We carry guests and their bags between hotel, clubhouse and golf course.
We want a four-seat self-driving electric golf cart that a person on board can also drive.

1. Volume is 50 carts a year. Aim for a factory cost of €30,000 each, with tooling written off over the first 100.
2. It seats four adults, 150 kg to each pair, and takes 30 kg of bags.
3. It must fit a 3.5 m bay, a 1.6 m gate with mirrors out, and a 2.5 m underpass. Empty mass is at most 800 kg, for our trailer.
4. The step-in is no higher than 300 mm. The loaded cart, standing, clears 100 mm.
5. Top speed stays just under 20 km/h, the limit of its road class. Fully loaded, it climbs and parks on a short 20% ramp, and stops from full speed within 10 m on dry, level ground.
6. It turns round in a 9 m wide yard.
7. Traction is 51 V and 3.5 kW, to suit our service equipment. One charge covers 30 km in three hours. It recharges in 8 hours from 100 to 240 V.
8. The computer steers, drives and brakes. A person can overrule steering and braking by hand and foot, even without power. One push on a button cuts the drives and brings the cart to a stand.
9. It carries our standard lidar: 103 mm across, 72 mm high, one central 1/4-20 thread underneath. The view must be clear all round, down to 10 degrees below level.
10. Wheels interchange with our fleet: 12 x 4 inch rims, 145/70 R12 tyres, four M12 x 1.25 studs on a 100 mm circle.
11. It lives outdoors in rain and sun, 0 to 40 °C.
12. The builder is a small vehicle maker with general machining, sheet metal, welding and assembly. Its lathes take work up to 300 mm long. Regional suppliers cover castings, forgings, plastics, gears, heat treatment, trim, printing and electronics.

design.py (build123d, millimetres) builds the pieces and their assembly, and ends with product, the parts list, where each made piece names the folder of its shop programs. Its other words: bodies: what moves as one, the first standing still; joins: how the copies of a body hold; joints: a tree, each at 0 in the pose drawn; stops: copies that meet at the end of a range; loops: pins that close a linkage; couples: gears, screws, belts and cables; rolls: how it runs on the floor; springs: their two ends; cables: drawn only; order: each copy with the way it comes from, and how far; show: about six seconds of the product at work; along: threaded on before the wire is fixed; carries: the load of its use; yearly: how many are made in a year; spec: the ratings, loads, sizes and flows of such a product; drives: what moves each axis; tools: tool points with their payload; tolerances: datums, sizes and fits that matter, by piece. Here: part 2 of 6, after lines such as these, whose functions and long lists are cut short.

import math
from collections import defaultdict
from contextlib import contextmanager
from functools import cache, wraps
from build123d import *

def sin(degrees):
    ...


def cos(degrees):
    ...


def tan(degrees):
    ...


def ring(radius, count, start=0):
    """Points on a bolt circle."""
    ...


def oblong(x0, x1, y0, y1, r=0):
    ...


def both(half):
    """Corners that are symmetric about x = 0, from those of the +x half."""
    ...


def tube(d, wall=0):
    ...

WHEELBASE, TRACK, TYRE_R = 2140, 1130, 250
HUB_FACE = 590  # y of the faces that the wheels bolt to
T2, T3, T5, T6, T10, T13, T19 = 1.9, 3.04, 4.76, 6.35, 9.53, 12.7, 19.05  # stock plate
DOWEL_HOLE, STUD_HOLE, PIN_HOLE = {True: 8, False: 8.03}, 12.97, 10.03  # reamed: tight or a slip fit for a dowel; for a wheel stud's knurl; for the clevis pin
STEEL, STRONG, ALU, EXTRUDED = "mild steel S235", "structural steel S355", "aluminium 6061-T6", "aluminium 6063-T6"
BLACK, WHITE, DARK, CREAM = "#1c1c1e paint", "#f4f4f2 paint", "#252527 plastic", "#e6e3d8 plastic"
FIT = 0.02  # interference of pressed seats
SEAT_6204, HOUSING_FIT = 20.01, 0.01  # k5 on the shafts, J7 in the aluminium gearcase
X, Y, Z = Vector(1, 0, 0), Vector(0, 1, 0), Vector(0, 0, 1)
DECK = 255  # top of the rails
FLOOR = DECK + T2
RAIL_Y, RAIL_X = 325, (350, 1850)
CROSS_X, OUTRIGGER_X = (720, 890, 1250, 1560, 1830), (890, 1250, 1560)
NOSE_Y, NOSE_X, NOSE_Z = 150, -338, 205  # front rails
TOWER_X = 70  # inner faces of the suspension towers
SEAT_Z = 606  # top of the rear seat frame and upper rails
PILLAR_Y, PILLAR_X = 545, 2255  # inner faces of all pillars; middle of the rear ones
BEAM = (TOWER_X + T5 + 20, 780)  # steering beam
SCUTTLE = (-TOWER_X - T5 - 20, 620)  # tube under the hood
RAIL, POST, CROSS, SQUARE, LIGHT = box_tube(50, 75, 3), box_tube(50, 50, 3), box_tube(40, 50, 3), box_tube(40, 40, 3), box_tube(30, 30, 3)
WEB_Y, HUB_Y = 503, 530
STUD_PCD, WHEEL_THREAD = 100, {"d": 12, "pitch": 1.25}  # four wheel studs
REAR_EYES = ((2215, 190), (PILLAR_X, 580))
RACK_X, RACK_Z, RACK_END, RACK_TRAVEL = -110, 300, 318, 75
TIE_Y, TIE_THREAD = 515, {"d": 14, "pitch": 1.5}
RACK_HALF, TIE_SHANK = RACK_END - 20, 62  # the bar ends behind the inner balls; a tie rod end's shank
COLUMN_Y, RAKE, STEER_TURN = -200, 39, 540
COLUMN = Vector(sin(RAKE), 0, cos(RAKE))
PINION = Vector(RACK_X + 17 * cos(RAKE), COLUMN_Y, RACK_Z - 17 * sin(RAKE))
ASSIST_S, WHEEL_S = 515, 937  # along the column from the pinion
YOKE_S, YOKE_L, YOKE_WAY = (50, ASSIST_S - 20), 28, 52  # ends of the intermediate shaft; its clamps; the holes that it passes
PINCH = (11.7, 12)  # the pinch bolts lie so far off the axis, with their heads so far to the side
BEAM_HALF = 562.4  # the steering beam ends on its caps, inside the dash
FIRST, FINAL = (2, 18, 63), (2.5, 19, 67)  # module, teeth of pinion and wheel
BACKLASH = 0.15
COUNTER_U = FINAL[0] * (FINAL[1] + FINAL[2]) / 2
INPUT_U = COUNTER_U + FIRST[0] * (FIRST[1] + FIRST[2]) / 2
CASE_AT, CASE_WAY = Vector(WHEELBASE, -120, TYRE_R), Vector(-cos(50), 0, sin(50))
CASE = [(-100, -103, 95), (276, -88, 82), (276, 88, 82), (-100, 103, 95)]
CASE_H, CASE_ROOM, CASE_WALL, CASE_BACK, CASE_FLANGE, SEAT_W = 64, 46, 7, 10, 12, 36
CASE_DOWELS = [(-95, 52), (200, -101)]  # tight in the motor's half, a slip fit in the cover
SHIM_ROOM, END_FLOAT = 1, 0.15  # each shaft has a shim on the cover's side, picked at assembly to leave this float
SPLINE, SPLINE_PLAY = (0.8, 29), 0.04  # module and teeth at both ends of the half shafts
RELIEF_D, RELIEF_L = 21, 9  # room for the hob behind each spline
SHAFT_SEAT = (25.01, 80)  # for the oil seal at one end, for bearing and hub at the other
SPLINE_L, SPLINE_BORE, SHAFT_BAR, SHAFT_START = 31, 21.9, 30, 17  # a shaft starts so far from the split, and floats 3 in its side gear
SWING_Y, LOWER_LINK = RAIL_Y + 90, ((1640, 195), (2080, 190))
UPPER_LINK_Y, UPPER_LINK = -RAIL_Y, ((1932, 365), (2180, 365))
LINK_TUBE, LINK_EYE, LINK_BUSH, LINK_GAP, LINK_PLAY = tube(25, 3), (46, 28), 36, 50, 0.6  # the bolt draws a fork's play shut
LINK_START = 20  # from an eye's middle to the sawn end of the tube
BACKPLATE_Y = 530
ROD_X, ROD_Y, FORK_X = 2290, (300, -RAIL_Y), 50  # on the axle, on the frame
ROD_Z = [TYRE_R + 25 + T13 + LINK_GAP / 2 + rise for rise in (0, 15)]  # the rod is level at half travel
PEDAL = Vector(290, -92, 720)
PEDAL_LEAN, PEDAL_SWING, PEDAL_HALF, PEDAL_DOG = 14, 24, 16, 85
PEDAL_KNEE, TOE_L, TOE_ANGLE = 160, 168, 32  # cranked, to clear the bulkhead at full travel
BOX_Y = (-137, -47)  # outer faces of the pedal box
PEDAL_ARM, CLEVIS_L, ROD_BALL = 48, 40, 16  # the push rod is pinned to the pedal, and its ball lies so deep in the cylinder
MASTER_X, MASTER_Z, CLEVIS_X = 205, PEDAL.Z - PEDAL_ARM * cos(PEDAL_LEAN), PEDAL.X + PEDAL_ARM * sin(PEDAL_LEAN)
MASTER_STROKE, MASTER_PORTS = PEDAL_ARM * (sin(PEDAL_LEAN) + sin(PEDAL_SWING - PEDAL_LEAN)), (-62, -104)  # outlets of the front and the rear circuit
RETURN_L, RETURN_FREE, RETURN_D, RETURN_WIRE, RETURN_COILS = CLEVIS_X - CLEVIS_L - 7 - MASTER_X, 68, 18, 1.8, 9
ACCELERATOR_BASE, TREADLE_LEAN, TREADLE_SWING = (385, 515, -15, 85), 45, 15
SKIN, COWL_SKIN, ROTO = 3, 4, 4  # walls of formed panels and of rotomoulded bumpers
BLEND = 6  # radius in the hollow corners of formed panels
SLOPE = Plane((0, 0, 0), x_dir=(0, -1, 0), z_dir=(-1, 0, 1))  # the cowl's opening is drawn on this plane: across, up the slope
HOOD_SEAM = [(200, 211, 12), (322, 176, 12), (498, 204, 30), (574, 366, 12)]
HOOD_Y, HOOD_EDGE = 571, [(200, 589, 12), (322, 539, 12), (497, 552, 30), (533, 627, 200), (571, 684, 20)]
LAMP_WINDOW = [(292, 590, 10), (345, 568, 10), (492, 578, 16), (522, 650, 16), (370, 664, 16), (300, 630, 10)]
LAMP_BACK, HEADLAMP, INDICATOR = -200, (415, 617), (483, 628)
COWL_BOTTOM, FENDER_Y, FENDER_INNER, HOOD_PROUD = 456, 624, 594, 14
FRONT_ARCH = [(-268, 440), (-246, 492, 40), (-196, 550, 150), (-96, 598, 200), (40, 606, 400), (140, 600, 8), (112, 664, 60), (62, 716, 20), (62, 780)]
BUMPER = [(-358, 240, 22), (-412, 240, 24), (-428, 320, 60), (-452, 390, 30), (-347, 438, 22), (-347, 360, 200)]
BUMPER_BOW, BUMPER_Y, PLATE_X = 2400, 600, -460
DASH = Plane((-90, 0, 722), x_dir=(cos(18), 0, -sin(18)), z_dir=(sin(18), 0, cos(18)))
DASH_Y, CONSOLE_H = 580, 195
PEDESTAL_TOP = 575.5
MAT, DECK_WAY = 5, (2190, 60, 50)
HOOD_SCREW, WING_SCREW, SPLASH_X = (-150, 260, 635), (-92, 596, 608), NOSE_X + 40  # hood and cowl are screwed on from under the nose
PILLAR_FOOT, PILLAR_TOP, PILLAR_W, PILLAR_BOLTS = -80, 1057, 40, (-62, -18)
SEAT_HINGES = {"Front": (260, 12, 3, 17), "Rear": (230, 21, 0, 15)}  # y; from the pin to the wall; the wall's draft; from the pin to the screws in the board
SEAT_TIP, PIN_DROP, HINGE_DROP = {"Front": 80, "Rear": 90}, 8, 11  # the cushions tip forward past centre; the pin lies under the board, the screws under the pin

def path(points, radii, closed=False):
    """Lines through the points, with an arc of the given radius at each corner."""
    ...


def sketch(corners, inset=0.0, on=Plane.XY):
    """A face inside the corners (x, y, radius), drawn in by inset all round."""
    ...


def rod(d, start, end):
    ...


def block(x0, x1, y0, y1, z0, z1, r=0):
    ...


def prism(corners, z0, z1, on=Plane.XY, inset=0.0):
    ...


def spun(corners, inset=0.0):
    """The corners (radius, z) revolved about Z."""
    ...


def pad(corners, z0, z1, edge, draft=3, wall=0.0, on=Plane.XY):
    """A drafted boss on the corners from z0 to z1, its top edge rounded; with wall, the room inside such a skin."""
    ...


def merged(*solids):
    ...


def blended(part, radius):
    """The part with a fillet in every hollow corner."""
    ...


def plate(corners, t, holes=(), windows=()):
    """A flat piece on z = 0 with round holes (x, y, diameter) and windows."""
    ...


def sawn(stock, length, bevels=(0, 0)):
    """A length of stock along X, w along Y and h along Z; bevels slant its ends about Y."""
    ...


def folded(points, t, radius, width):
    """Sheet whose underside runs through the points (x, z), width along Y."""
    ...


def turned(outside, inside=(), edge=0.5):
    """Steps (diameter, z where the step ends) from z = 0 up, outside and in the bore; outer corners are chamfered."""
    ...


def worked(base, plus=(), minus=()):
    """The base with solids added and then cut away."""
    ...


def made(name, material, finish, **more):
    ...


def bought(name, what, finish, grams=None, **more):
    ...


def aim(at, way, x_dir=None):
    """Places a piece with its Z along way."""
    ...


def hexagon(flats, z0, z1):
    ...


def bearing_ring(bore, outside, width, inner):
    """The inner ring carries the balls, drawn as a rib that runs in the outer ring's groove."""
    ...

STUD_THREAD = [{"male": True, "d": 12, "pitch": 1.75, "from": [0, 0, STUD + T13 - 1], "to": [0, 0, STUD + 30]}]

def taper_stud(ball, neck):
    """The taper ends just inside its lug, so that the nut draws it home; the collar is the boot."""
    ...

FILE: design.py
@bought("Brake caliper", "hydraulic brake caliper, 40 mm piston, with pads", "#55575a paint", 1500)
def make_brake_caliper():
    inner = WEB_Y + T10 - HUB_FACE
    return worked(prism([(73, -46, 6), (104, -46, 10), (120, 0, 60), (104, 46, 10), (73, 46, 6)], inner, -20), minus=[rod(196, (0, 0, -45.3), (0, 0, -36.7))])


# Wheels: 12 x 4.00B, four studs on a 100 circle
def nut_cone(depth):
    """The 60 degree seat of a wheel nut, under z = 0."""
    return spun([(0, 0), (9.5, 0), (9.5 - depth * tan(30), -depth), (0, -depth)])


@bought("Wheel", "cast alloy wheel 12 x 4.00B, 4 x 100, 60 degree nut seats, with valve", "#c9cbce paint", 3900, material="aluminium A356")
def make_wheel():
    rim = [(30.1, 0), (72, 0), (84, 9, 20), (128, 6, 4), (128, -38, 8), (147, -52, 8), (147, -84, 3), (166, -86, 2), (166, -78, 2), (152.4, -76), (152.4, -48, 5), (133, -34, 5), (133, -4, 5), (152.4, 6, 5),
           (152.4, 26), (166, 28, 2), (166, 37, 3), (156, 37, 3), (151, 29, 3), (143, 28, 3), (139, 21, 4), (100, 28, 150), (62, 26, 20), (36, 31, 4), (30.1, 31)]
    with BuildPart() as part:
        revolve(sketch(rim, on=Plane.XZ), Axis.Z)
        for turn in range(0, 360, 72):
            on = Plane.XY.offset(-10).rotated((0, 0, turn))
            extrude(sketch(both([(24, -76, 20), (58, -117, 5), (0, -129, 150)]), on=on), amount=50, mode=Mode.SUBTRACT)
            extrude(sketch(oblong(-6, 6, 84, 126, 5.5), on=on), amount=50, mode=Mode.SUBTRACT)
        for x, y in ring(STUD_PCD / 2, 4):
            add([rod(13, (x, y, -1), (x, y, 13)), rod(29, (x, y, 12), (x, y, 40)), nut_cone(6).translate((x, y, 12))], mode=Mode.SUBTRACT)
        add(rod(10, (0, -140, 16), (0, -122, 40)))
    return part.part


@bought("Wheel cap", "wheel centre cap 60", "chrome", 25, material="ABS")
def make_wheel_cap():
    return spun([(27, 22), (30.1, 22), (30.1, 33, 2), (24, 35), (23, 33), (0, 35), (0, 31), (27, 30)])


@bought("Wheel nut", "capped wheel nut M12 x 1.25, 60 degree cone", "chrome", 40, threads=[{"male": False, **WHEEL_THREAD, "from": [0, 0, -4], "to": [0, 0, 18]}])
def make_wheel_nut():
    return worked(hexagon(19, 1, 13), [spun([(0, 13), (9, 13), (9, 22, 6), (0, 22)]), rod(19, (0, 0, 0), (0, 0, 1)), nut_cone(4)], [rod(12, (0, 0, -5), (0, 0, 18))])


@bought("Wheel stud", "wheel stud M12 x 1.25 x 45, grade 10.9, knurled 13", "zinc steel", 50, threads=[{"male": True, **WHEEL_THREAD, "from": [0, 0, 17], "to": [0, 0, 45]}])
def make_wheel_stud():
    return spun([(0, -4), (9, -4, 1), (9, 0), (6.5, 0), (6.5, 10), (6, 11), (6, 45), (0, 45)])


def zigzag(z, r0, r1, teeth=32, swing=5, width=5):
    """A zigzag tread groove round Z."""
    def corner(k, r, side):
        return Vector(r * cos(180 * k / teeth), r * sin(180 * k / teeth), z + swing * (-1) ** k + side * width / 2)

    loop = [(r0, -1), (r1, -1), (r1, 1), (r0, 1)]
    faces = []
    for k in range(2 * teeth):
        for a, b in zip(loop, loop[1:] + loop[:1]):
            faces.append(Face.make_surface_from_curves(Edge.make_line(corner(k, *a), corner(k, *b)), Edge.make_line(corner(k + 1, *a), corner(k + 1, *b))))
    return Solid(Shell(faces)).fix()


@bought("Tyre", "tubeless tyre 145/70 R12", "#232323 rubber", 5200, material="rubber NR")
def make_tyre():
    mid = TRACK / 2 - HUB_FACE
    bead = 151.9  # its wire beads sit 1 tight on the 12 inch rim
    half = [(bead, 42), (bead, 51), (167, 53), (172, 64, 10), (205, 75, 60), (244, 66, 24), (TYRE_R, 30, 200)]
    room = [(TYRE_R - 14, 52, 22), (205, 66, 50), (170, 46, 10)]
    corners = [(r, mid + z, *e) for r, z, *e in half] + [(r, mid - z, *e) for r, z, *e in half[::-1] + room[::-1]] + [(r, mid + z, *e) for r, z, *e in room]
    return worked(spun(corners), minus=[[zigzag(mid + z, r, TYRE_R + 6) for z, r in ((-55, 237), (-20, 244), (20, 244), (55, 237))]])


# Steering
RACK_UNIT = "rack and pinion steering gear, 50 mm a turn, with end stops and bellows"
RACK_FEET = [(-110, RACK_Z), (110, RACK_Z)]


def serration(play, z0, z1):
    """17.5 x 36, as on steering shafts."""
    return prism([((8.1 + 0.65 * (k % 2) + play) * cos(5 * k), (8.1 + 0.65 * (k % 2) + play) * sin(5 * k)) for k in range(72)], z0, z1)


def serrated_stub(z):
    """A shaft's end for a clamp that begins at z, with the groove that the pinch bolt lies in."""
    middle = z + YOKE_L / 2
    return worked(serration(0, z, z + YOKE_L), minus=[spun(oblong(7.5, 10, middle - 3, middle + 3))])


@bought("Rack housing", RACK_UNIT, "aluminium", 2100)
def make_rack_housing():
    half, pinion = RACK_HALF - RACK_TRAVEL, PINION - Vector(RACK_X, 0, RACK_Z)
    feet = [block(0, -RACK_X - TOWER_X - T5, y - 16, y + 16, -14, 14) for y, _ in RACK_FEET]
    return worked(rod(40, (0, -half, 0), (0, half, 0)), [rod(44, pinion - COLUMN * 30, pinion + COLUMN * 42), *feet],
                  [rod(22.1, (0, -half, 0), (0, half, 0)), rod(11.1, pinion - COLUMN * 22, pinion + COLUMN * 43), rod(24, pinion + COLUMN * 24, pinion + COLUMN * 34)])


@bought("Rack bar", RACK_UNIT, "steel", 1800, threads=[{"male": False, **TIE_THREAD, "from": [0, s * RACK_HALF, 0], "to": [0, s * (RACK_HALF - 19), 0]} for s in (-1, 1)])
def make_rack_bar():
    return worked(rod(22, (0, -RACK_HALF, 0), (0, RACK_HALF, 0)), minus=[rod(14, (0, s * RACK_HALF, 0), (0, s * (RACK_HALF - 19), 0)) for s in (-1, 1)])


@bought("Rack pinion", RACK_UNIT, "steel", 130)
def make_rack_pinion():
    """Its teeth, on a 16 pitch circle, are not drawn."""
    return merged(spun([(0, -20), (5.5, -20), (5.5, 24.1), (11.9, 24.1), (11.9, 33.9), (5.5, 33.9), (5.5, 44), (8, 44), (8, YOKE_S[0]), (0, YOKE_S[0])]), serrated_stub(YOKE_S[0]))


# A tie rod turns freely in its inner ball, and so screws in or out of its end to set the toe
INNER_JOINT, TIE_END = "inner tie rod with axial ball joint, M14 x 1.5 at both ends", "tie rod end M14 x 1.5, 1:8 taper stud M12, with boot"
TIE_TIP = TIE_Y - RACK_END - TIE_SHANK + 26


@bought("Tie rod socket", INNER_JOINT, "blackened steel", 130, threads=[{"male": True, **TIE_THREAD, "from": [0, 0, -20], "to": [0, 0, -36]}])
def make_tie_rod_socket():
    return worked(rod(34, (0, 0, -8), (0, 0, 7)), [hexagon(30, -20, -8), rod(14, (0, 0, -36), (0, 0, -20))], [Solid.make_sphere(13.05), rod(22.5, (0, 0, 0), (0, 0, 8))])


@bought("Tie rod", INNER_JOINT, "blackened steel", 260, threads=[{"male": True, **TIE_THREAD, "from": [0, 0, TIE_TIP - 50], "to": [0, 0, TIE_TIP]}])
def make_tie_rod():
    return merged(Solid.make_sphere(13), spun([(0, 5), (6, 5), (6, 22), (7, 26), (7, TIE_TIP), (0, TIE_TIP)]), hexagon(17, 85, 100))


@bought("Tie rod end socket", TIE_END, "blackened steel", 190, threads=[{"male": False, **TIE_THREAD, "from": [TIE_SHANK, 0, 0], "to": [TIE_SHANK - 38, 0, 0]}])
def make_tie_rod_end_socket():
    shank = [rod(15, (0, 0, 0), (22, 0, 0)), rod(20, (20, 0, 0), (TIE_SHANK - 14, 0, 0)), Plane.YZ * hexagon(22, TIE_SHANK - 14, TIE_SHANK)]
    return worked(rod(34, (0, 0, -15), (0, 0, 8)), shank, [Solid.make_sphere(11.05), rod(19, (0, 0, 0), (0, 0, 9)), rod(14, (TIE_SHANK - 38, 0, 0), (TIE_SHANK, 0, 0))])


@bought("Tie rod end stud", TIE_END, "black rubber", 90, threads=STUD_THREAD)
def make_tie_rod_end_stud():
    return taper_stud(22, 11)


@bought("Jam nut", "ISO4035 M14x1.5", "zinc steel")
def make_jam_nut():
    return worked(hexagon(21, 0, 7), minus=[rod(14, (0, 0, 0), (0, 0, 7))])


def universal_joint():
    """From the mouth of its slit clamp on z = 0, over the cross, to the hub that the shaft is welded in."""
    cross, (off, side) = YOKE_L + 18, PINCH
    forks = [block(*sorted((s * 11, s * 18)), -10, 10, YOKE_L + 2, cross + 10, 2) for s in (-1, 1)] + [block(-10, 10, *sorted((s * 11, s * 18)), cross - 10, cross + 18, 2) for s in (-1, 1)]
    spider = [rod(10, (-19, 0, cross), (19, 0, cross)), rod(10, (0, -19, cross), (0, 19, cross))]
    yoke = merged(rod(28, (0, 0, 0), (0, 0, YOKE_L + 2)), block(0, 20, -side, side, 2, YOKE_L - 2), block(-18, 18, -10, 10, YOKE_L + 1, YOKE_L + 6), *forks, *spider, block(-10, 10, -18, 18, cross + 13, cross + 19))
    return worked(yoke, minus=[serration(0.01, 0, YOKE_L + 1), block(0, 21, -1, 1, 0, YOKE_L), rod(9, (off, 0, YOKE_L / 2), (off, side, YOKE_L / 2)), rod(14, (off, side, YOKE_L / 2), (off, side + 3, YOKE_L / 2))])


@bought("Intermediate shaft", "collapsible steering intermediate shaft: two universal joints, sliding spline, pinch clamps 17.5 x 36", "blackened steel", 1300)
def make_intermediate_shaft():
    """Joints and spline only take up the weldment's errors and a crash, so it is drawn straight, as one piece."""
    length = YOKE_S[1] - YOKE_S[0]
    shaft = spun([(0, 62), (9, 62), (9, 200), (12, 200), (12, length - 62), (0, length - 62)])
    return merged(universal_joint(), shaft, universal_joint().rotate(Axis.X, 180).translate(Z * length))


ASSIST_UNIT = "electric power steering column, 12 V 550 W brushless motor, 16:1 worm gearbox, torque sensor and absolute encoder, 30 N m"
ASSIST_BOLTS = ring(40, 3)


@bought("Steering motor case", ASSIST_UNIT, DARK, 6200)
def make_steering_motor_case():
    top = WHEEL_S - ASSIST_S
    case = spun([(9.55, 0), (54, 0, 4), (54, 62, 8), (24, 80), (21, 84), (21, top - 8), (9.55, top - 8)])
    motor = [rod(44, (-46, 40, 34), (-46, -60, 34)), rod(78, (-46, -60, 40), (-46, -190, 40))]
    return worked(case, motor, [rod(19.1, (0, 0, 0), (0, 0, top)), rod(50, (0, 0, 24), (0, 0, 46))])


@bought("Steering motor shaft", ASSIST_UNIT, "steel", 1300)
def make_steering_motor_shaft():
    top = WHEEL_S - ASSIST_S
    neck = YOKE_S[1] - ASSIST_S
    shaft = spun([(0, neck), (8, neck), (8, neck + 4), (9.45, neck + 4), (9.45, 24.1), (24.8, 24.1), (24.8, 45.9), (9.5, 45.9), (9.5, top + 24), (0, top + 24)])
    return worked(shaft, [serrated_stub(neck - YOKE_L)], [block(7.5, 10, -10, 10, top, top + 25)])


@bought("Column switch", "column shroud with lamp and indicator switch", DARK, 450)
def make_column_switch():
    top = WHEEL_S - ASSIST_S
    return worked(spun([(21, top - 150), (30, top - 150), (48, top - 90, 20), (52, top - 10, 6), (21, top - 10)]), [rod(16, (0, -30, top - 45), (0, -150, top - 30))])


@bought("Steering wheel", "three-spoke steering wheel 340", DARK, 1500)
def make_steering_wheel():
    rim = Solid.make_torus(155, 15, Plane.XY.offset(65))
    spokes = [Solid.make_loft([sketch(oblong(-w, w, z - 8, z + 8, 7), on=Plane.YZ.offset(r)).outer_wire() for r, w, z in ((25, 28, 22), (153, 15, 64))]).rotate(Axis.Z, turn) for turn in (0, 100, -100)]
    bore = rod(19.1, (0, 0, -1), (0, 0, 25)) - block(7.55, 10, -10, 10, -2, 26)
    return worked(spun([(0, 0), (42, 0), (62, 48, 10), (0, 54)]), [*spokes, rim], [bore, rod(30, (0, 0, 30), (0, 0, 60))])


@made("Steering beam", STRONG, BLACK)
def make_steering_beam():
    return sawn(SQUARE, 2 * BEAM_HALF)


@made("Column plate", STRONG, BLACK)
def make_column_plate():
    reach = (PINION.X + (ASSIST_S - T10) * sin(RAKE) - BEAM[0] - 20) / cos(RAKE)
    return plate([(-reach, -58), (58, -58, 20), (58, 60, 20), (-reach, 60)], T10, holes=[(0, 0, YOKE_WAY)])


# Transaxle
def flank_angle(module, count, r, backlash):
    """From the middle of a gap to the flank of an involute tooth of 20 degrees, at the radius r, in radians."""
    pitch = module * count / 2
    roll = math.acos(min(pitch * cos(20) / r, 1))
    return math.pi / 2 / count + backlash / 2 / pitch + math.tan(roll) - roll - (tan(20) - math.radians(20))


def teeth(module, count, z0, z1, backlash=BACKLASH):
    """The gaps between the teeth; a tooth stands on +X."""
    pitch = module * count / 2
    base, root, tip = pitch * cos(20), pitch - 1.25 * module, pitch + module + 0.2

    def flank_point(r, side):
        angle = flank_angle(module, count, r, backlash)
        return Vector(r * math.cos(angle), side * r * math.sin(angle), z0)

    start = max(base, root)
    flanks = [[flank_point(r, side) for r in (start, (start + tip) / 2, tip)] for side in (1, -1)]
    feet = [flank_point(root, side) for side in (1, -1)]
    edges = [*(Edge.make_three_point_arc(*f) for f in flanks), Edge.make_line(*feet), Edge.make_three_point_arc(flanks[0][2], (tip + 1, 0, z0), flanks[1][2])]
    edges += [Edge.make_line(foot, f[0]) for foot, f in zip(feet, flanks) if root < base]
    gap = Solid.extrude(Face(Wire(edges)), Z * (z1 - z0))
    return [gap.rotate(Axis.Z, (k + 0.5) * 360 / count) for k in range(count)]


def spline_bore():
    """The corners of the broach for a half shaft's spline."""
    module, count = SPLINE
    radii = (SPLINE_BORE / 2 - 0.1, module * count / 2, tip_d(*SPLINE) / 2 + 0.08)
    gap = [(r, side * math.degrees(flank_angle(*SPLINE, r, 0))) for side in (-1, 1) for r in radii[::side]]
    return [(r * cos(turn), r * sin(turn)) for k in range(count) for r, turn in ((r, (k + 0.5) * 360 / count + angle) for r, angle in gap)]


def key_solid(width, length):
    """DIN 6885 A, along Z about its middle; X points out of the shaft from the keyway's floor."""
    return Solid.extrude(Plane.YZ * Face(path([Vector(s * width / 2, t * length / 2) for s, t in ((1, 1), (-1, 1), (-1, -1), (1, -1))], [width / 2] * 4, True)), X * min(width, 7))


KEYWAY = {6: 3.5, 8: 4}  # depth in the shaft


def key_seat(d, width, z):
    return Pos(d / 2 - KEYWAY[width], 0, z)


@bought("Key 8x22", "parallel key DIN 6885 A 8 x 7 x 22", "steel")
def make_key_8x22():
    return key_solid(8, 22)


@bought("Key 6x28", "parallel key DIN 6885 A 6 x 6 x 28", "steel")
def make_key_6x28():
    return key_solid(6, 28)


def gearcase_room():
    """The cored room for the gears, less the bearing bosses that hang into it."""
    bosses = [Solid.make_cone(30.5, 31.5, CASE_ROOM + 2 - SEAT_W, Plane((u, 0, SEAT_W))) for u in (COUNTER_U, INPUT_U)]
    room = worked(pad(CASE, -4, CASE_ROOM + CASE_WALL, 12, 1.5, CASE_WALL), minus=bosses).solid()
    return room.fillet(2, [wire.edge() for wire in room.faces().filter_by(Plane.XY).sort_by(Axis.Z)[-1].inner_wires()])


@cache
def gearcase_casting(stock=0.0):
    """One half as cast, its split face on z = 0, with stock on the faces that are milled."""
    room = gearcase_room()
    with BuildPart() as part:
        add(pad([(u + math.copysign(21, u), v + math.copysign(21, v), r + 20) for u, v, r in CASE], -stock, CASE_FLANGE, 3, 2))
        add(pad(CASE, 6, CASE_ROOM + CASE_BACK, 12, 1.5))
        for u, r, top in ((0, 60, CASE_H), (COUNTER_U, 32, 61), (INPUT_U, 82, CASE_H)):
            add(Solid.make_cone(r + 1, r + 1 - (top + stock * (top == CASE_H) - 40) * tan(2), top + stock * (top == CASE_H) - 40, Plane((u, 0, 40))))
    return worked(blended(part.part, 2), minus=[room])


def gearcase_bores(motor_side):
    """(u, v, diameter, z from, z to) of what is bored in a half."""
    flip, floor = 1 if motor_side else -1, SEAT_W + 14 + (0 if motor_side else SHIM_ROOM)
    bores = [(0, 0, 68 - HOUSING_FIT, CASE_ROOM, CASE_H), *((u, 0, 47 - HOUSING_FIT, SEAT_W, floor) for u in (COUNTER_U, INPUT_U)), (COUNTER_U, 0, 35, floor, floor + 1.5)]
    bores += [(INPUT_U, 0, 35, floor, CASE_H), (INPUT_U, 0, 80, CASE_H - 4, CASE_H)] if motor_side else [(INPUT_U, 0, 35, floor, floor + 1.5)]
    return bores + [(u, flip * v, DOWEL_HOLE[motor_side], 0, CASE_FLANGE) for u, v in CASE_DOWELS]


def gearcase(motor_side):
    return worked(gearcase_casting(), minus=[rod(d, (u, v, z0), (u, v, z1)) for u, v, d, z0, z1 in gearcase_bores(motor_side)])


@made("Gearcase", "aluminium A356", "aluminium")
def make_gearcase():
    return gearcase(True)


@made("Gearcase cover", "aluminium A356", "aluminium")
def make_gearcase_cover():
    return gearcase(False)


@bought("Dowel", "ISO2338 8x20", "steel")
def make_dowel():
    return rod(8, (0, 0, 0), (0, 0, 20))


@bought("Spring pin", "slotted spring pin ISO 8752 6 x 30, heavy duty, 26.04 kN", "blackened steel", 3.9, material="spring steel")
def make_spring_pin():
    return worked(spun([(1.8, 0), (2.4, 0), (3, -1.3), (3, -28.7), (2.4, -30), (1.8, -30)]), minus=[block(-0.36, 0.36, -4, 0, -30, 0)])


@bought("Shaft shim", "shim ring DIN 988 37 x 47, 0.1 to 1.9 thick to suit", "steel", 4)
def make_shaft_shim():
    return spun(oblong(18.5, 23.45, 0, SHIM_ROOM - END_FLOAT))


@bought("Carrier shim", "shim ring DIN 988 56 x 68, 0.1 to 1.9 thick to suit", "steel", 8)
def make_carrier_shim():
    return spun(oblong(28, 33.95, 0, SHIM_ROOM - END_FLOAT))


@bought("Breather", "gearbox breather plug M10", "brass", 20, threads=[{"male": True, "d": 10, "pitch": 1.5, "from": [0, 0, 0], "to": [0, 0, -6]}])
def make_breather():
    return worked(hexagon(14, 0, 6), [rod(10, (0, 0, -6), (0, 0, 12)), rod(15, (0, 0, 12), (0, 0, 18))], [rod(3, (0, 0, -6), (0, 0, 12))])


GEAR_STEEL = "case-hardening steel 16MnCr5"


def tip_d(module, count):
    return module * (count + 2)


INPUT_KEY, INPUT_TEETH = key_seat(20, 6, 136), (57, 81)
COUNTER_KEY, COUNTER_TEETH = key_seat(30, 8, 70), (17, 49)
COUNTER_GEAR_W, FINAL_BORE = 22, 76.1


@made("Input shaft", GEAR_STEEL, "steel")
def make_input_shaft():
    blank = turned([(SEAT_6204, 14), (26, INPUT_TEETH[0]), (tip_d(*FIRST[:2]), INPUT_TEETH[1]), (28, 86), (SEAT_6204, 101), (19.98, 155)])
    return worked(blank, minus=[teeth(*FIRST[:2], *INPUT_TEETH), INPUT_KEY * key_solid(6, 28)])


@made("Countershaft", GEAR_STEEL, "steel")
def make_countershaft():
    blank = turned([(SEAT_6204, 14), (28, COUNTER_TEETH[0]), (tip_d(*FINAL[:2]), COUNTER_TEETH[1]), (38, 57), (30, 83), (27, 86), (SEAT_6204, 100)])
    return worked(blank, minus=[teeth(*FINAL[:2], *COUNTER_TEETH), COUNTER_KEY * key_solid(8, 22)])


@made("Counter gear", GEAR_STEEL, "steel")
def make_counter_gear():
    blank = turned([(tip_d(FIRST[0], FIRST[2]), COUNTER_GEAR_W), (50, 25)], [(30 - 2 * FIT, 25)])
    return worked(blank, minus=[teeth(FIRST[0], FIRST[2], 0, COUNTER_GEAR_W), block(0, 18.3, -4, 4, 0, 25)])


@made("Final gear", GEAR_STEEL, "steel")
def make_final_gear():
    return worked(turned([(tip_d(FINAL[0], FINAL[2]), 30)], [(FINAL_BORE, 30)]), minus=[teeth(FINAL[0], FINAL[2], 0, 30)])


DIFFERENTIAL = "open bevel differential gearbox, 800 N m"


@bought("Differential carrier", DIFFERENTIAL, "cast iron", 2300)
def make_differential_carrier():
    seat = SHIM_ROOM - CASE_ROOM
    shell = spun([(16.05, seat - 15), (20, seat - 15), (20, seat), (24, seat), (24, -43), (58, -43), (58, -32), (38, -32), (38, 38, 10), (24, 42), (24, 46), (20, 46), (20, 61), (16.05, 61), (16.05, 30), (30, 30), (30, -30), (16.05, -30)])
    pinions = [Solid.make_cone(6, 15, 12, Plane((s * 13, 0, 0), z_dir=X * s)) for s in (-1, 1)]
    return worked(shell, [rod(10, (-34, 0, 0), (34, 0, 0)), *pinions, rod(20, (0, 0, -10.9), (0, 0, 10.9))])


@bought("Differential side gear", DIFFERENTIAL, "steel", 250)
def make_differential_side_gear():
    gear = spun([(0, 11), (14, 11), (26, 21), (26, 29.9), (16, 29.9), (16, 60), (0, 60)])
    return worked(gear, minus=[prism(spline_bore(), SHAFT_START - 3, 54), rod(25.1, (0, 0, 54), (0, 0, 61))])


@bought("Bearing 6204 inner ring", "BEARING 6204", "steel")
def make_bearing_6204_inner_ring():
    return bearing_ring(20, 47, 14, True)


@bought("Bearing 6204 outer ring", "BEARING 6204", "steel")
def make_bearing_6204_outer_ring():
    return bearing_ring(20, 47, 14, False)


@bought("Bearing 6008 inner ring", "ball bearing 6008, 40 x 68 x 15", "steel", 70)
def make_bearing_6008_inner_ring():
    return bearing_ring(40, 68, 15, True)


@bought("Bearing 6008 outer ring", "ball bearing 6008, 40 x 68 x 15", "steel", 120)
def make_bearing_6008_outer_ring():
    return bearing_ring(40, 68, 15, False)


def lip_seal(bore, outside):
    a, b = bore / 2, outside / 2
    return spun([(a, 2), (a + 2, 0), (a + 3, 0), (a + 3, 5), (b - 1.5, 5), (b - 1.5, 0), (b, 0), (b, 7), (a + 1, 7)])


@bought("Input seal", "rotary shaft seal 20 x 35 x 7, type A, nbr", "black rubber", 8, material="rubber NBR")
def make_input_seal():
    return lip_seal(20, 35)


@bought("Axle seal", "rotary shaft seal 25 x 40 x 7, type A, nbr", "black rubber", 10, material="rubber NBR")
def make_axle_seal():
    return lip_seal(25, 40)


MOTOR = "AC induction traction motor 48 V 3.5 kW, 14 N m rated, 60 N m peak, 3000 rpm, with speed encoder"
MOTOR_L, MOTOR_BOLTS = 250, ring(73, 4, 45)


@bought("Traction motor stator", MOTOR, "#9a9da1 paint", 19000)
def make_traction_motor_stator():
    case = spun([(20.05, -3.8), (39.98, -3.8), (39.98, 0), (84, 0), (84, 12), (80, 14), (80, MOTOR_L, 2), (12.55, MOTOR_L), (12.55, MOTOR_L - 24), (52.5, MOTOR_L - 24), (52.5, 45), (20.05, 45)])
    flutes = [rod(26, (x, y, 12), (x, y, MOTOR_L)) for x, y in MOTOR_BOLTS]
    fins = [spun(oblong(76, 81, z, z + 6)) for z in range(40, 130, 15)]
    studs = [rod(8, (100, v, 190), (112, v, 190)) for v in (-28, 0, 28)]
    return worked(case, [block(70, 100, -45, 45, 155, 225, 5), *studs], [*flutes, *fins])


@bought("Traction motor rotor", MOTOR, "steel", 9000)
def make_traction_motor_rotor():
    rotor = spun([(10.01, -2), (20, -2), (20, 45.1), (52, 45.1), (52, MOTOR_L - 24.1), (12.5, MOTOR_L - 24.1), (12.5, MOTOR_L + 34), (0, MOTOR_L + 34), (0, 43), (10.01, 43)])
    return worked(rotor, minus=[block(0, 12.8, -3, 3, -3, 43), block(10, 13, -13, 13, MOTOR_L + 2, MOTOR_L + 35)])


PARKING = "spring-applied parking brake 48 V 50 W, 60 N m"


@bought("Parking brake", PARKING, "zinc steel", 5300)
def make_parking_brake():
    return spun([(13, 0), (82.5, 0), (82.5, 66, 2), (13, 66), (13, 20), (63, 20), (63, 10), (13, 10)])


@bought("Parking brake disc", PARKING, "steel", 400)
def make_parking_brake_disc():
    return worked(rod(124, (0, 0, 10.2), (0, 0, 19.8)), minus=[rod(25.02, (0, 0, 0), (0, 0, 30)) - block(10.01, 13, -13, 13, -1, 31)])


# Rear axle
def axle_reach(s):
    """From the gearcase's split to the wheel's face."""
    return HUB_FACE - s * CASE_AT.Y


@made("Axle flange", STRONG, BLACK)
def make_axle_flange():
    return turned([(67.95, 3), (116, 15), (62, 29)], [(56, 1.5), (40, 8.5), (32, 19), (50.2, 29)])


@made("Axle end", STEEL, BLACK)
def make_axle_end():
    return turned([(62, 36), (100, 50)], [(50.2, 10), (42, 35), (52, 50)])


def axle_tube(s):
    return sawn(tube(50, 4), BACKPLATE_Y - 40 - s * CASE_AT.Y - CASE_H - 16)


@made("Left axle tube", STRONG, BLACK)
def make_left_axle_tube():
    return axle_tube(-1)


@made("Right axle tube", STRONG, BLACK)
def make_right_axle_tube():
    return axle_tube(1)


def half_shaft_length(s):
    """The hub stands 1 proud of its outer end."""
    return axle_reach(s) + 5 - SHAFT_START


def half_shaft_profile():
    """Corners (radius, z): spline, relief, seat, shoulder."""
    tip, neck, (d, shoulder) = tip_d(*SPLINE) / 2, RELIEF_D / 2, SHAFT_SEAT
    return [(tip - 0.8, 0), (tip, 0.8), (tip, SPLINE_L - 3), (neck, SPLINE_L), (neck, SPLINE_L + RELIEF_L), (d / 2, SPLINE_L + RELIEF_L + 4), (d / 2, shoulder), (SHAFT_BAR / 2, shoulder)]


# A whole half shaft is too long for the lathe: two ends are friction-welded, on the right with a bar between them, and then hardened and ground as one
@made("Half shaft end", "alloy steel 42CrMo4", "steel")
def make_half_shaft_end():
    length = half_shaft_length(-1) / 2
    return worked(spun([(0, 0), *half_shaft_profile(), (SHAFT_BAR / 2, length), (0, length)]), minus=[teeth(*SPLINE, 0, SPLINE_L, SPLINE_PLAY)])


@made("Half shaft bar", "alloy steel 42CrMo4", "steel")
def make_half_shaft_bar():
    return sawn(tube(SHAFT_BAR), half_shaft_length(1) - half_shaft_length(-1))


@made("Rear hub", "steel C45", "zinc steel")
def make_rear_hub():
    return worked(turned([(32, 4), (50, 43), (124, 55), (60, 66)], [(25.02, 26), (SPLINE_BORE, 66)]), minus=[prism(spline_bore(), 0, 66)])

@bought("Drum brake", "hydraulic drum brake 160 x 30: back plate, shoes and wheel cylinder", "zinc steel", 1400)
def make_drum_brake():
    shoes = worked(spun(oblong(70, 79.6, 3, 40)), minus=[block(-90, 90, -14, 14, 3, 41)])
    return merged(spun([(22.5, 0), (96, 0), (96, 9), (93, 9), (93, 3), (22.5, 3)]), shoes, rod(17, (67, -20, 11), (67, 20, 11)))


@bought("Brake drum", "brake drum 160, 4 x 100", "cast iron", 2400)
def make_brake_drum():
    return worked(spun([(30.1, -5), (80, -5), (80, -53), (88, -53), (88, 0, 4), (30.1, 0)]), minus=[rod(13, (x, y, -6), (x, y, 1)) for x, y in ring(STUD_PCD / 2, 4)])


PILLOW_BALL = "sealed pillow-ball suspension bush 12 x 36 x 49.4"


@bought("Link bush", PILLOW_BALL, "blackened steel", 110)
def make_link_bush():
    r, half = LINK_BUSH / 2, LINK_EYE[1] / 2
    return worked(spun([(15, -half), (r, -half), (r, half), (15, half), (11.5, 7), (11.5, -7)]), minus=[Solid.make_sphere(13.55)])


@bought("Link ball", PILLOW_BALL, "steel", 80)
def make_link_ball():
    half = (LINK_GAP - LINK_PLAY) / 2
    return worked(spun([(0, -half), (8, -half), (9, 1 - half), (9, half - 1), (8, half), (0, half)]), [Solid.make_sphere(13.5)], [rod(12.1, (0, 0, -half), (0, 0, half))])


@made("Link eye", STRONG, BLACK)
def make_link_eye():
    return turned([LINK_EYE], [(LINK_BUSH - 2 * FIT, LINK_EYE[1])])


def link_tube(ends):
    """Notched at both ends to lie close on its eyes."""
    length = math.dist(*ends) - 2 * LINK_START
    return worked(sawn(LINK_TUBE, length), minus=[rod(LINK_EYE[0], (x, 0, -20), (x, 0, 20)) for x in (-LINK_START, length + LINK_START)])


@made("Lower link", STRONG, BLACK)
def make_lower_link():
    return link_tube(LOWER_LINK)


@made("Upper link", STRONG, BLACK)
def make_upper_link():
    return link_tube(UPPER_LINK)


@made("Lateral rod", STRONG, BLACK)
def make_lateral_rod():
    return link_tube(zip(ROD_Y, ROD_Z))


@made("Axle saddle", STRONG, BLACK)
def make_axle_saddle():
    front, (x, z) = LOWER_LINK[1][0] - 24, REAR_EYES[0]
    corners = [(front, z - 22, 20), (x + 24, z - 22, 20), (x + 24, z + 18, 18), (WHEELBASE + 26, TYRE_R + 42, 36), (WHEELBASE - 26, TYRE_R + 42, 36), (front, z + 18, 18)]
    return plate(corners, T6, holes=[(WHEELBASE, TYRE_R, 50.4)])


@made("Axle tower", STRONG, BLACK)
def make_axle_tower():
    """Takes the motor's and the brakes' reaction to the upper link; the left brake pipe goes through it."""
    x, z = UPPER_LINK[1]
    corners = [(WHEELBASE - 42, TYRE_R - 42, 38), (WHEELBASE + 40, TYRE_R - 42, 38), (x + 24, z + 24, 20), (x - 24, z + 24, 20), (WHEELBASE - 42, TYRE_R + 40, 60)]
    return plate(corners, T6, holes=[(WHEELBASE, TYRE_R, 50.4), (WHEELBASE, TYRE_R + 67, 14)])


@made("Lower link lug", STRONG, BLACK)
def make_lower_link_lug():
    x, z = LOWER_LINK[0]
    return plate([(OUTRIGGER_X[2] + 20, DECK), (OUTRIGGER_X[2] + 20, DECK - 50), (x - 10, z - 24, 15), (x + 26, z - 24, 20), (x + 50, DECK)], T6)


@made("Upper link lug", STRONG, BLACK)
def make_upper_link_lug():
    x, z = UPPER_LINK[0]
    return plate([(RAIL_X[1] + 10, z - 35, 4), (x + 24, z - 22, 20), (x + 24, z + 22, 20), (RAIL_X[1] + 10, z + 35, 4)], T6)


@made("Damper lug", STRONG, BLACK)
def make_damper_lug():
    x, z = REAR_EYES[1]
    return plate([(x - 26, SEAT_Z), (x - 20, z - 20, 18), (x + 20, z - 20, 18), (x + 26, SEAT_Z)], T6)


@made("Axle rod lug", STRONG, BLACK)
def make_axle_rod_lug():
    return plate([(WHEELBASE - 20, -35, 5), (ROD_X + 22, -22, 18), (ROD_X + 22, 22, 18), (WHEELBASE - 20, 35, 5)], T13)


def rod_fork(t):
    return plate(oblong(-22, FORK_X + 26, -26, 26, 10), t)


@made("Frame rod lug", STRONG, BLACK)
def make_frame_rod_lug():
    return rod_fork(T13)


@made("Rod fork plate", STRONG, BLACK)
def make_rod_fork_plate():
    return rod_fork(T6)


@made("Rod fork block", STRONG, BLACK)
def make_rod_fork_block():
    return sawn(SQUARE, LINK_GAP)


@made("Rod post", STRONG, BLACK)
def make_rod_post():
    return sawn(SQUARE, SEAT_Z - 50 - ROD_Z[1] - LINK_GAP / 2 - T13)


# Brake and pedals
def pedal_box_side(bore):
    x, z, root = PEDAL.X, PEDAL.Z, BEAM[0] + 20
    corners = [(root, BEAM[1] + 14), (root, BEAM[1] - 20), (180, 730, 30), (MASTER_X - 8, MASTER_Z - 26, 10), (x + 56, z - 60, 54), (x + 56, z + 56, 54)]
    return plate(corners, T6, holes=[(x, z, bore)])


@made("Pedal box side", STRONG, BLACK)
def make_pedal_box_side():
    return pedal_box_side(20.4)


@made("Actuator plate", STRONG, BLACK)
def make_actuator_plate():
    return pedal_box_side(27)


@made("Master cylinder plate", STRONG, BLACK)
def make_master_cylinder_plate():
    half = [((BOX_Y[1] - BOX_Y[0]) / 2 - T6, -24, 2), ((BOX_Y[1] - BOX_Y[0]) / 2 - T6, 24, 2), (11, 24, 2), (11, -11, 10)]
    return plate(both(half), T6)


ACTUATOR = "rotary brake actuator, 12 V 200 W brushless motor, 50:1 planetary gearbox and absolute encoder, 42 N m, shaft 20 with key 6"


@bought("Brake actuator case", ACTUATOR, "#9a9da1 paint", 3600)
def make_brake_actuator_case():
    case = spun([(10.05, 0), (55, 0), (55, 8), (39, 8), (39, 85), (34, 90), (34, 185, 6), (0, 185), (0, 30), (18, 30), (18, 12), (10.05, 12)])
    return worked(case, [block(-12, 12, -10, 10, 184, 198, 2)])


@bought("Brake actuator shaft", ACTUATOR, "steel", 400)
def make_brake_actuator_shaft():
    shaft = spun([(0, BOX_Y[0] - BOX_Y[1]), (9.97, BOX_Y[0] - BOX_Y[1]), (9.97, 12.1), (17.9, 12.1), (17.9, 29.9), (0, 29.9)])
    return merged(shaft, block(-3, 3, 8, 12.5, -T6 - T19, -T6 - 0.5))


@made("Brake lever", STRONG, "zinc steel")
def make_brake_lever():
    lever = plate([(-25, 28, 24), (-25, -16, 20), (10, -PEDAL_DOG - 14, 12), (36, -PEDAL_DOG - 14, 12), (25, 28, 24)], T19, holes=[(0, 0, 20.3)])
    return worked(lever, minus=[block(-3.15, 3.15, 0, 12.8, 0, T19)])


@made("Brake dog", "steel C45", "zinc steel")
def make_brake_dog():
    return turned([(14, 27)], [(8.2, 27)])


@made("Brake pedal", STRONG, BLACK)
def make_brake_pedal():
    toe = (PEDAL_HALF + TOE_L * sin(TOE_ANGLE), -PEDAL_KNEE - TOE_L * cos(TOE_ANGLE))
    corners = [(-23, 23, 22), (-23, -14, 22), (-PEDAL_HALF, -32, 20), (-PEDAL_HALF, -PEDAL_KNEE - 10, 60), (toe[0] - 24 * cos(TOE_ANGLE), toe[1] - 24 * sin(TOE_ANGLE), 8), (*toe, 3),
               (PEDAL_HALF, -PEDAL_KNEE, 30), (PEDAL_HALF, -32, 20), (23, -14, 22), (23, 23, 22)]
    return plate(corners, T10, holes=[(0, 0, 30.3)])


@made("Pedal boss", STRONG, BLACK)
def make_pedal_boss():
    return turned([(30, 57.5)], [(23, 57.5)])


@bought("Pedal bush", "polymer plain bearing 20 x 23 x 25", "#555555 plastic", 4, material="acetal (POM)")
def make_pedal_bush():
    return spun(oblong(10.03, 11.55, 0, 25))


@made("Pedal plate", STEEL, BLACK)
def make_pedal_plate():
    return plate(oblong(-30, 30, -55, 55, 10), T5)


@made("Pedal pad", "rubber", "black rubber")
def make_pedal_pad():
    return plate(oblong(-30, 30, -55, 55, 10), 6, windows=[oblong(x - 2.5, x + 2.5, -45, 45, 2) for x in (-16, 0, 16)])


MASTER = "tandem brake master cylinder 19 mm, two circuits, with twin reservoir, captive push rod M10 and pressure sensor"
ROD_END = CLEVIS_X - CLEVIS_L - MASTER_X + 16


@bought("Master cylinder", MASTER, "aluminium", 750)
def make_master_cylinder():
    ports = [rod(18, (0, 0, z), (0, -22, z)) for z in MASTER_PORTS]
    body = merged(rod(32, (0, 0, -118), (0, 0, 0)), prism(oblong(-15, 15, -34, 34, 12), -16, 0), block(12, 66, -18, 18, -86, -26, 8), *ports)
    return worked(body, minus=[rod(19.06, (0, 0, -80 - MASTER_STROKE), (0, 0, -6)), rod(13, (0, 0, -7), (0, 0, 1))])


@bought("Master piston", MASTER, "steel", 130)
def make_master_piston():
    """The two pistons are drawn as one."""
    return worked(rod(19, (0, 0, -80), (0, 0, -6)), minus=[Solid.make_sphere(7.05, Plane((0, 0, -ROD_BALL))), rod(11.4, (0, 0, -ROD_BALL), (0, 0, 0))])


@bought("Push rod", MASTER, "zinc steel", 60, threads=[{"male": True, "d": 10, "pitch": 1.5, "from": [0, 0, ROD_END - 30], "to": [0, 0, ROD_END]}])
def make_push_rod():
    return merged(Solid.make_sphere(7, Plane((0, 0, -ROD_BALL))), rod(10, (0, 0, -ROD_BALL), (0, 0, ROD_END)))


@bought("Spring seat", "ISO7089 M10", "zinc steel")
def make_spring_seat():
    return spun(oblong(5.25, 10, 0, 2))


@bought("Clevis nut", "ISO4035 M10", "zinc steel")
def make_clevis_nut():
    return worked(hexagon(16, 0, 5), minus=[rod(10, (0, 0, 0), (0, 0, 5))])


@bought("Clevis", "clevis DIN 71752 G 10 x 20, M10", "zinc steel", 75, threads=[{"male": False, "d": 10, "pitch": 1.5, "from": [0, 0, 0], "to": [0, 0, 20]}])
def make_clevis():
    fork = worked(rod(18, (0, 0, 0), (0, 0, 15)), [block(-10, 10, -10, 10, 14, CLEVIS_L + 12, 2)])
    return worked(fork, minus=[rod(10, (0, 0, 0), (0, 0, 21)), block(-11, 11, -5, 5, 20, CLEVIS_L + 13), rod(10, (0, -11, CLEVIS_L), (0, 11, CLEVIS_L))])


@bought("Clevis pin", "shoulder screw ISO 7379 10 x 20, M8", "blackened steel", 25, threads=[{"male": True, "d": 8, "pitch": 1.25, "from": [0, 0, -20], "to": [0, 0, -33]}])
def make_clevis_pin():
    return worked(spun([(0, 7), (8, 7), (8, 0), (4.99, 0), (4.99, -20), (4, -20), (4, -33), (0, -33)]), minus=[hexagon(5, 3, 7)])


@made("Return spring", "spring steel", "zinc steel")
def make_return_spring():
    return spun(oblong(RETURN_D / 2 - RETURN_WIRE, RETURN_D / 2, 0, RETURN_L))


ACCELERATOR = "floor accelerator pedal, 0 to 5 V Hall sensor, with return spring and stops"


@bought("Accelerator base", ACCELERATOR, DARK, 350)
def make_accelerator_base():
    ramp = prism([(14, -16), (14, -12), (-16, -12), (-16, 10), (-88 * cos(TREADLE_LEAN - TREADLE_SWING) - 3, 88 * sin(TREADLE_LEAN - TREADLE_SWING) - 12), (-80, -16)][::-1], -12, 12, Plane.XZ)
    ears = [prism(oblong(-12, 12, -17, 12, 5), *sorted((s * 30.2, s * 36)), Plane.XZ) for s in (-1, 1)]
    return merged(block(-100, 24, -46, 46, -20, -16), *ears, rod(8, (0, -33, 0), (0, 33, 0)), block(-70, -40, 25, 45, -17, 2, 2), ramp & block(-90, -24, -12, 12, -17, 60))


@bought("Accelerator treadle", ACCELERATOR, "black rubber", 250, material="PA6-GF30")
def make_accelerator_treadle():
    ribs = [block(x - 3, x + 3, -26, 26, 7, 10) for x in range(-185, -30, 20)]
    return worked(block(-200, 0, -30, 30, 0, 8), [rod(20, (0, -30, 0), (0, 30, 0)), *ribs], [rod(8.1, (0, -31, 0), (0, 31, 0))])


# Cowl and hood: thermoformed ASA, trimmed on the router
def bowed(corners, radius, inset, sweep=20):
    """A side profile (x, z), swept about an upright axis that stands radius behind its front."""
    axis = Axis((min(c[0] for c in corners) + radius, 0, 0), Z)
    return Solid.revolve(sketch(corners, inset, Plane.XZ).rotate(axis, -sweep), 2 * sweep, axis)


def plan(nose, corner, half, r):
    return [(nose, 0, 2400), (corner, -half, r), (300, -half), (300, half), (corner, half, r)]


def rounded_top(solid, radius, low):
    """Rounds the edges of what looks upward, above the height low."""
    tops = [face for face in solid.faces() if face.normal_at().Z > 0.6 and face.center().Z > low]
    rim = [edge for face in tops for edge in face.edges() if sum(edge in other.edges() for other in tops) == 1]
    return solid.fillet(radius, [edge for edge in rim if edge.center().X < 250])


@cache
def nose_body(wall, proud=0):
    """The nose and wings as one solid; the hood's front stands proud of the cowl's."""
    levels = [sketch(plan(x - proud, x + 56 - proud / 2, y, r), wall * 1.01, Plane.XY.offset(z)).outer_wire() for z, x, y, r in ((430, -337, FENDER_Y, 190), (750, -252, FENDER_Y - 17, 170))]
    top = bowed([(-420, 400), (-420, 648), (-110, 721, 500), (420, 706), (420, 400)], 2700, wall, 24)
    return rounded_top((Solid.make_loft(levels, ruled=True) & top).solid(), 36 - wall, 600)


@cache
def cowl_body(wall):
    lip = pad([(-362, 0, 2400), (-300, 6 - FENDER_Y, 200), (-40, 6 - FENDER_Y, 50), (-40, FENDER_Y - 6, 50), (-300, FENDER_Y - 6, 200)], 430, 540, 34, 3, wall)
    return blended(merged(nose_body(wall), lip), BLEND + wall)


def under_hood():
    """What is trimmed off below the hood, seen from the front."""
    return both([(HOOD_Y + 30, 510), (HOOD_Y + 30, 690), *HOOD_EDGE[::-1]])[::-1]


def behind_hood():
    """What is trimmed off behind it and round the pillars, seen from above."""
    half = [(-90, HOOD_Y + 30), (-146, HOOD_Y + 30), (-146, 535, 8), (-117, 528, 8)]
    return [*half, (-125, 0, 9000), *((x, -y, *r) for x, y, *r in half[::-1])]


def hood_opening():
    return both([*((y, v, r) for y, v, r in HOOD_SEAM[:3]), (574, 366, 30), (FENDER_INNER - 1.5, 392, 20), (FENDER_INNER - 1.5, 760)])


def arch_opening():
    return [*FRONT_ARCH, (400, 780), (400, 440)]


def lamp_window(s):
    return [(s * y, z, r) for y, z, r in LAMP_WINDOW]


@made("Front cowl", "ASA", "#f4f4f2 plastic")
def make_front_cowl():
    return worked(cowl_body(0), minus=[cowl_body(COWL_SKIN), block(-500, 500, -700, 700, 300, COWL_BOTTOM), prism(hood_opening(), 300, 900, SLOPE, -1.5), prism(arch_opening(), -700, 700, Plane.XZ)])


@made("Hood", "ASA", "#f4f4f2 plastic")
def make_hood():
    panel = (nose_body(0, HOOD_PROUD) & block(-400, -100, -HOOD_Y, HOOD_Y, 520, 800)) - nose_body(COWL_SKIN, HOOD_PROUD)
    windows = [prism(lamp_window(s), -400, -150, Plane.YZ) for s in (-1, 1)]
    return worked(panel, minus=[prism(under_hood(), -400, -50, Plane.YZ), prism(behind_hood(), 600, 800), *windows])


def lamp_bucket(s):
    window = lamp_window(s)
    pocket = Solid.make_loft([sketch([(s * y, z, r) for y, z, r in corners], 3, Plane.YZ.offset(x)).outer_wire() for x, corners in
                              ((-310, LAMP_WINDOW), (LAMP_BACK, [(max(y, 372 - (k in (0, 5)) * 14), z, r) for k, (y, z, r) in enumerate(LAMP_WINDOW)]))], ruled=True)
    return worked(prism(window, -400, LAMP_BACK + 4, Plane.YZ, 0.1) & nose_body(0, HOOD_PROUD), minus=[pocket])


@made("Left lamp bucket", "PA12", WHITE)
def make_left_lamp_bucket():
    return lamp_bucket(-1)


@made("Right lamp bucket", "PA12", WHITE)
def make_right_lamp_bucket():
    return lamp_bucket(1)


def round_lamp(d, high):
    return spun([(0, 0), (d / 2, 0), (d / 2, 0.7 * high, 0.1 * d), (0.2 * d, high, 0.4 * d), (0, high)])


@bought("Headlamp", "LED headlamp 12 V 15 W, 76 round", "#a9cfd8 plastic", 260)
def make_headlamp():
    return round_lamp(76, 46)


@bought("Indicator", "LED indicator lamp 12 V 2 W, 44 round", "#9b968c plastic", 50)
def make_indicator():
    return round_lamp(44, 26)


def hood_bracket(s):
    return block(HOOD_SCREW[0] - 18, HOOD_SCREW[0] + 18, s * HOOD_SCREW[1] - 35, s * HOOD_SCREW[1] + 35, HOOD_SCREW[2], 760) & nose_body(COWL_SKIN + 0.1, HOOD_PROUD)


@made("Left hood bracket", "PA12", DARK)
def make_left_hood_bracket():
    return hood_bracket(-1)


@made("Right hood bracket", "PA12", DARK)
def make_right_hood_bracket():
    return hood_bracket(1)


@made("Hood tab", STEEL, BLACK)
def make_hood_tab():
    return plate(oblong(-16, SCUTTLE[0] - 20 - HOOD_SCREW[0], -32, 32, 2), T5)


def wing_bracket(s):
    return block(WING_SCREW[0] - 16, WING_SCREW[0] + 40, *sorted((s * (PILLAR_Y + PILLAR_W + 1), s * 640)), WING_SCREW[2], WING_SCREW[2] + 25) & nose_body(COWL_SKIN + 0.1)


@made("Left wing bracket", "PA12", DARK)
def make_left_wing_bracket():
    return wing_bracket(-1)


@made("Right wing bracket", "PA12", DARK)
def make_right_wing_bracket():
    return wing_bracket(1)


@made("Wing tab", STEEL, BLACK)
def make_wing_tab():
    return plate(oblong(-15, 15, PILLAR_Y - WING_SCREW[1], 8, 2), T5)


@made("Nose bracket", "PA12", DARK)
def make_nose_bracket():
    return worked(block(-400, SPLASH_X, -60, 60, 465, 497) & cowl_body(COWL_SKIN + 0.1), minus=[prism(oblong(SPLASH_X - 48, SPLASH_X - 8, -30, 30, 6), 460, 500)])


@made("Splash panel", STRONG, BLACK)
def make_splash_panel():
    return plate(both([(130, 380, 10), (130, NOSE_Z + 65), (NOSE_Y + 25, NOSE_Z + 65), (NOSE_Y + 25, 380, 10), (440, 400, 12), (440, 500, 12)]), T3)


@cache
def front_bumper_body(wall):
    bar = (bowed(BUMPER, BUMPER_BOW, wall) & block(-600, 0, wall - BUMPER_Y, BUMPER_Y - wall, 0, 600)).solid()
    ends = [edge for face in (bar.faces().sort_by(Axis.Y)[k] for k in (0, -1)) for edge in face.edges()]
    return blended(merged(bar.fillet(20 - wall, ends), block(PLATE_X + wall, NOSE_X - wall, wall - 200, 200 - wall, 248 + wall, 422 - wall, 14 - wall)), 2 + wall)


@made("Front bumper", "HDPE", DARK)
def make_front_bumper():
    return worked(front_bumper_body(0), minus=[front_bumper_body(ROTO)])


@made("Front number plate", "aluminium 5052-H32", WHITE)
def make_front_number_plate():
    return plate(oblong(-178, 178, 245, 415, 6), 1.52)


@made("Rear number plate", "aluminium 5052-H32", "#e8c020 paint")
def make_rear_number_plate():
    return plate(oblong(-165, 165, 205, 370, 10), 1.52)


@cache
def dash_body(wall):
    cowling = pad(oblong(0, 300, -520, 520, 64), -20, 172, 22, 10, wall)
    shelf = pad(oblong(68, 335, -DASH_Y - 1, DASH_Y + 1, 46), -20, 178, 30, 3, wall)
    console = pad(oblong(150, 480, -450, 185, 64), -20, CONSOLE_H, 24, 8, wall)
    return blended(merged(cowling, shelf, console), BLEND + wall)


def column_window():
    middle = DASH.to_local_coords(PINION + COLUMN * (ASSIST_S + 130))
    u = middle.X + (CONSOLE_H - middle.Z) * tan(RAKE - 18)
    return oblong(u - 28, u + 47, COLUMN_Y - 25, COLUMN_Y + 25, 24)


@made("Dash", "ABS", DARK)
def make_dash():
    return worked(dash_body(0), minus=[dash_body(COWL_SKIN), block(-50, 550, -650, 650, -50, 0), prism(column_window(), 150, 220)])


@made("Beam cap", STEEL, BLACK)
def make_beam_cap():
    return plate(oblong(-24, 52, -26, 26, 8), T6)


@made("Cheek", STEEL, BLACK)
def make_cheek():
    return plate([(20, 618, 5), (140, 608, 30), (205, 562, 60), (258, 488, 60), (286, 384, 60), (319, FLOOR), (347, FLOOR), (312, 440, 100), (272, 618, 30), (20, 698, 5)], T2)


def door_mirror():
    """The left one, on the dash's side: X rearward, Y up, Z outward."""
    head = Pos(44, 138, 81) * Rot(0, -52, 0) * pad(oblong(-56, 56, -88, 88, 24), -20, 22, 12, 8)
    return merged(pad(oblong(-22, 50, -20, 20, 10), 0, 12, 3), rod(18, (14, 0, 6), (14, 0, 50)), Solid.make_sphere(13, Plane((14, 0, 50))), rod(20, (14, 0, 50), (36, 70, 81)), head)


@bought("Left mirror", "folding door mirror, left", DARK, 550)
def make_left_mirror():
    return door_mirror()


@bought("Right mirror", "folding door mirror, right", DARK, 550)
def make_right_mirror():
    return door_mirror().mirror(Plane.XZ)


# Floor and rear body
@made("Floor mat", "rubber", "#2a2a2b rubber")
def make_floor_mat():
    return plate(oblong(RAIL_X[0] + 3, 1496, -578, 578, 10), MAT, windows=[oblong(778, 1020, -430, 430, 40), oblong(*ACCELERATOR_BASE, 5)])


def sill(s):
    corners = [(0, -58), (4, -58), (4, 7), (0, 11), (-12, 11), (-14, 9), (-18, 9), (-20, 11), (-32, 11), (-34, 9), (-38, 9), (-40, 11), (-58, 11), (-62, T2), (-58, T2), (-55, 6), (-19, 6), (-19, T2), (-16, T2), (-16, 6), (0, 6)]
    return sawn({"type": "polygon", "outline": [(s * y, z) for y, z in corners]}, 1555)


@made("Left sill", "PVC", "#303032 plastic")
def make_left_sill():
    return sill(-1)


@made("Right sill", "PVC", "#303032 plastic")
def make_right_sill():
    return sill(1)


@made("Front mud flap", "rubber", "black rubber")
def make_front_mud_flap():
    return plate(oblong(-75, 75, 157, 252, 8), 4)


@made("Rear mud flap", "rubber", "black rubber")
def make_rear_mud_flap():
    return plate(oblong(-62, 62, 165, 306, 8), 4)


@made("Flap block", STEEL, BLACK)
def make_flap_block():
    return sawn({"type": "rect", "w": 40, "h": 25}, 40)


@made("Curtain hook plate", STEEL, BLACK)
def make_curtain_hook_plate():
    return folded([(0, 0), (0, -30), (110, -30)], T3, 4, 40)


@cache
def pedestal_body(wall):
    """Formed upside down: Z runs down from the rim."""
    return blended(merged(pad(oblong(760, 1120, -513, 513, 86), -20, 140, 72, 3, wall), pad(oblong(765, 1033, -442, 442, 55), -20, PEDESTAL_TOP - FLOOR, 10, 3, wall)), BLEND + wall)


@made("Seat pedestal", "ABS", DARK)
def make_seat_pedestal():
    return worked(pedestal_body(0), minus=[pedestal_body(COWL_SKIN), block(700, 1200, -600, 600, -50, 0)])


@bought("Flare", "road flare 30 x 130", "#c8281e plastic", 130)
def make_flare():
    return spun([(0, -68), (16, -68, 8), (16, 68, 3), (0, 68)])


@bought("Flare clip", "flare holder clip 32", DARK, 15, material="PP")
def make_flare_clip():
    return worked(block(-30, 30, -8, 8, 0, 8), [rod(38, (-8, 0, 23), (8, 0, 23))], [rod(32, (-31, 0, 23), (31, 0, 23)), block(-9, 9, -20, 20, 31, 50)])


SEAT_HINGE = {end: f"seat hinge 44 with a stop at {SEAT_TIP[end]} degrees, pin {SEAT_HINGES[end][1]} off the wall" for end in SEAT_TIP}


def hinge_wall(end):
    """The wall at the screws of a seat hinge, seen from its pin; Z points forward."""
    _, reach, draft, _ = SEAT_HINGES[end]
    return aim((reach, 0, -HINGE_DROP), (-cos(draft), 0, -sin(draft)), -Y)


def hinge_base(end):
    """The leaf on the seat's base: two ears carry the pin, and the bridge between them is the stop."""
    reach = SEAT_HINGES[end][1]
    ears = [prism([(-5, 5, 4), (-5, -11, 2), (reach - 1.2, -16), (reach - 1.2, -4), (5, 5, 4)], *sorted((s * 6.1, s * 10)), Plane.XZ) for s in (-1, 1)]
    return merged(hinge_wall(end) * block(-22, 22, -5, 8, 0, 2), *ears, block(3, reach - 1.2, -7, 7, -12, -5.5), rod(5, (0, -10, 0), (0, 10, 0)))


def hinge_flap(end):
    """The leaf under the cushion's board; its tail meets the base's bridge when the cushion is up."""
    tail = block(-2, 3, -6, 6, -11, 0).rotate(Axis.Y, SEAT_TIP[end])
    leaf = merged(block(3, SEAT_HINGES[end][3] + 5, -22, 22, PIN_DROP - 2, PIN_DROP), block(0, 5, -6, 6, 0, PIN_DROP), rod(10, (0, -6, 0), (0, 6, 0)), tail)
    return worked(leaf, minus=[rod(5.1, (0, -7, 0), (0, 7, 0))])


@bought("Front seat hinge base", SEAT_HINGE["Front"], "zinc steel", 30)
def make_front_seat_hinge_base():
    return hinge_base("Front")


@bought("Front seat hinge flap", SEAT_HINGE["Front"], "zinc steel", 20)
def make_front_seat_hinge_flap():
    return hinge_flap("Front")


@bought("Rear seat hinge base", SEAT_HINGE["Rear"], "zinc steel", 35)
def make_rear_seat_hinge_base():
    return hinge_base("Rear")


@bought("Rear seat hinge flap", SEAT_HINGE["Rear"], "zinc steel", 20)
def make_rear_seat_hinge_flap():
    return hinge_flap("Rear")


@bought("Hinge screw", "pan-head wood screw 4 x 13", "zinc steel", 1.5, threads=[{"male": True, "d": 4, "pitch": -1.8, "from": [0, 0, -2], "to": [0, 0, -13]}])
def make_hinge_screw():
    return worked(spun([(0, 2.8), (3.8, 2.8, 1.5), (3.8, 0), (2, 0), (2, -13), (0, -13)]), minus=[hexagon(2.5, 1, 3)])
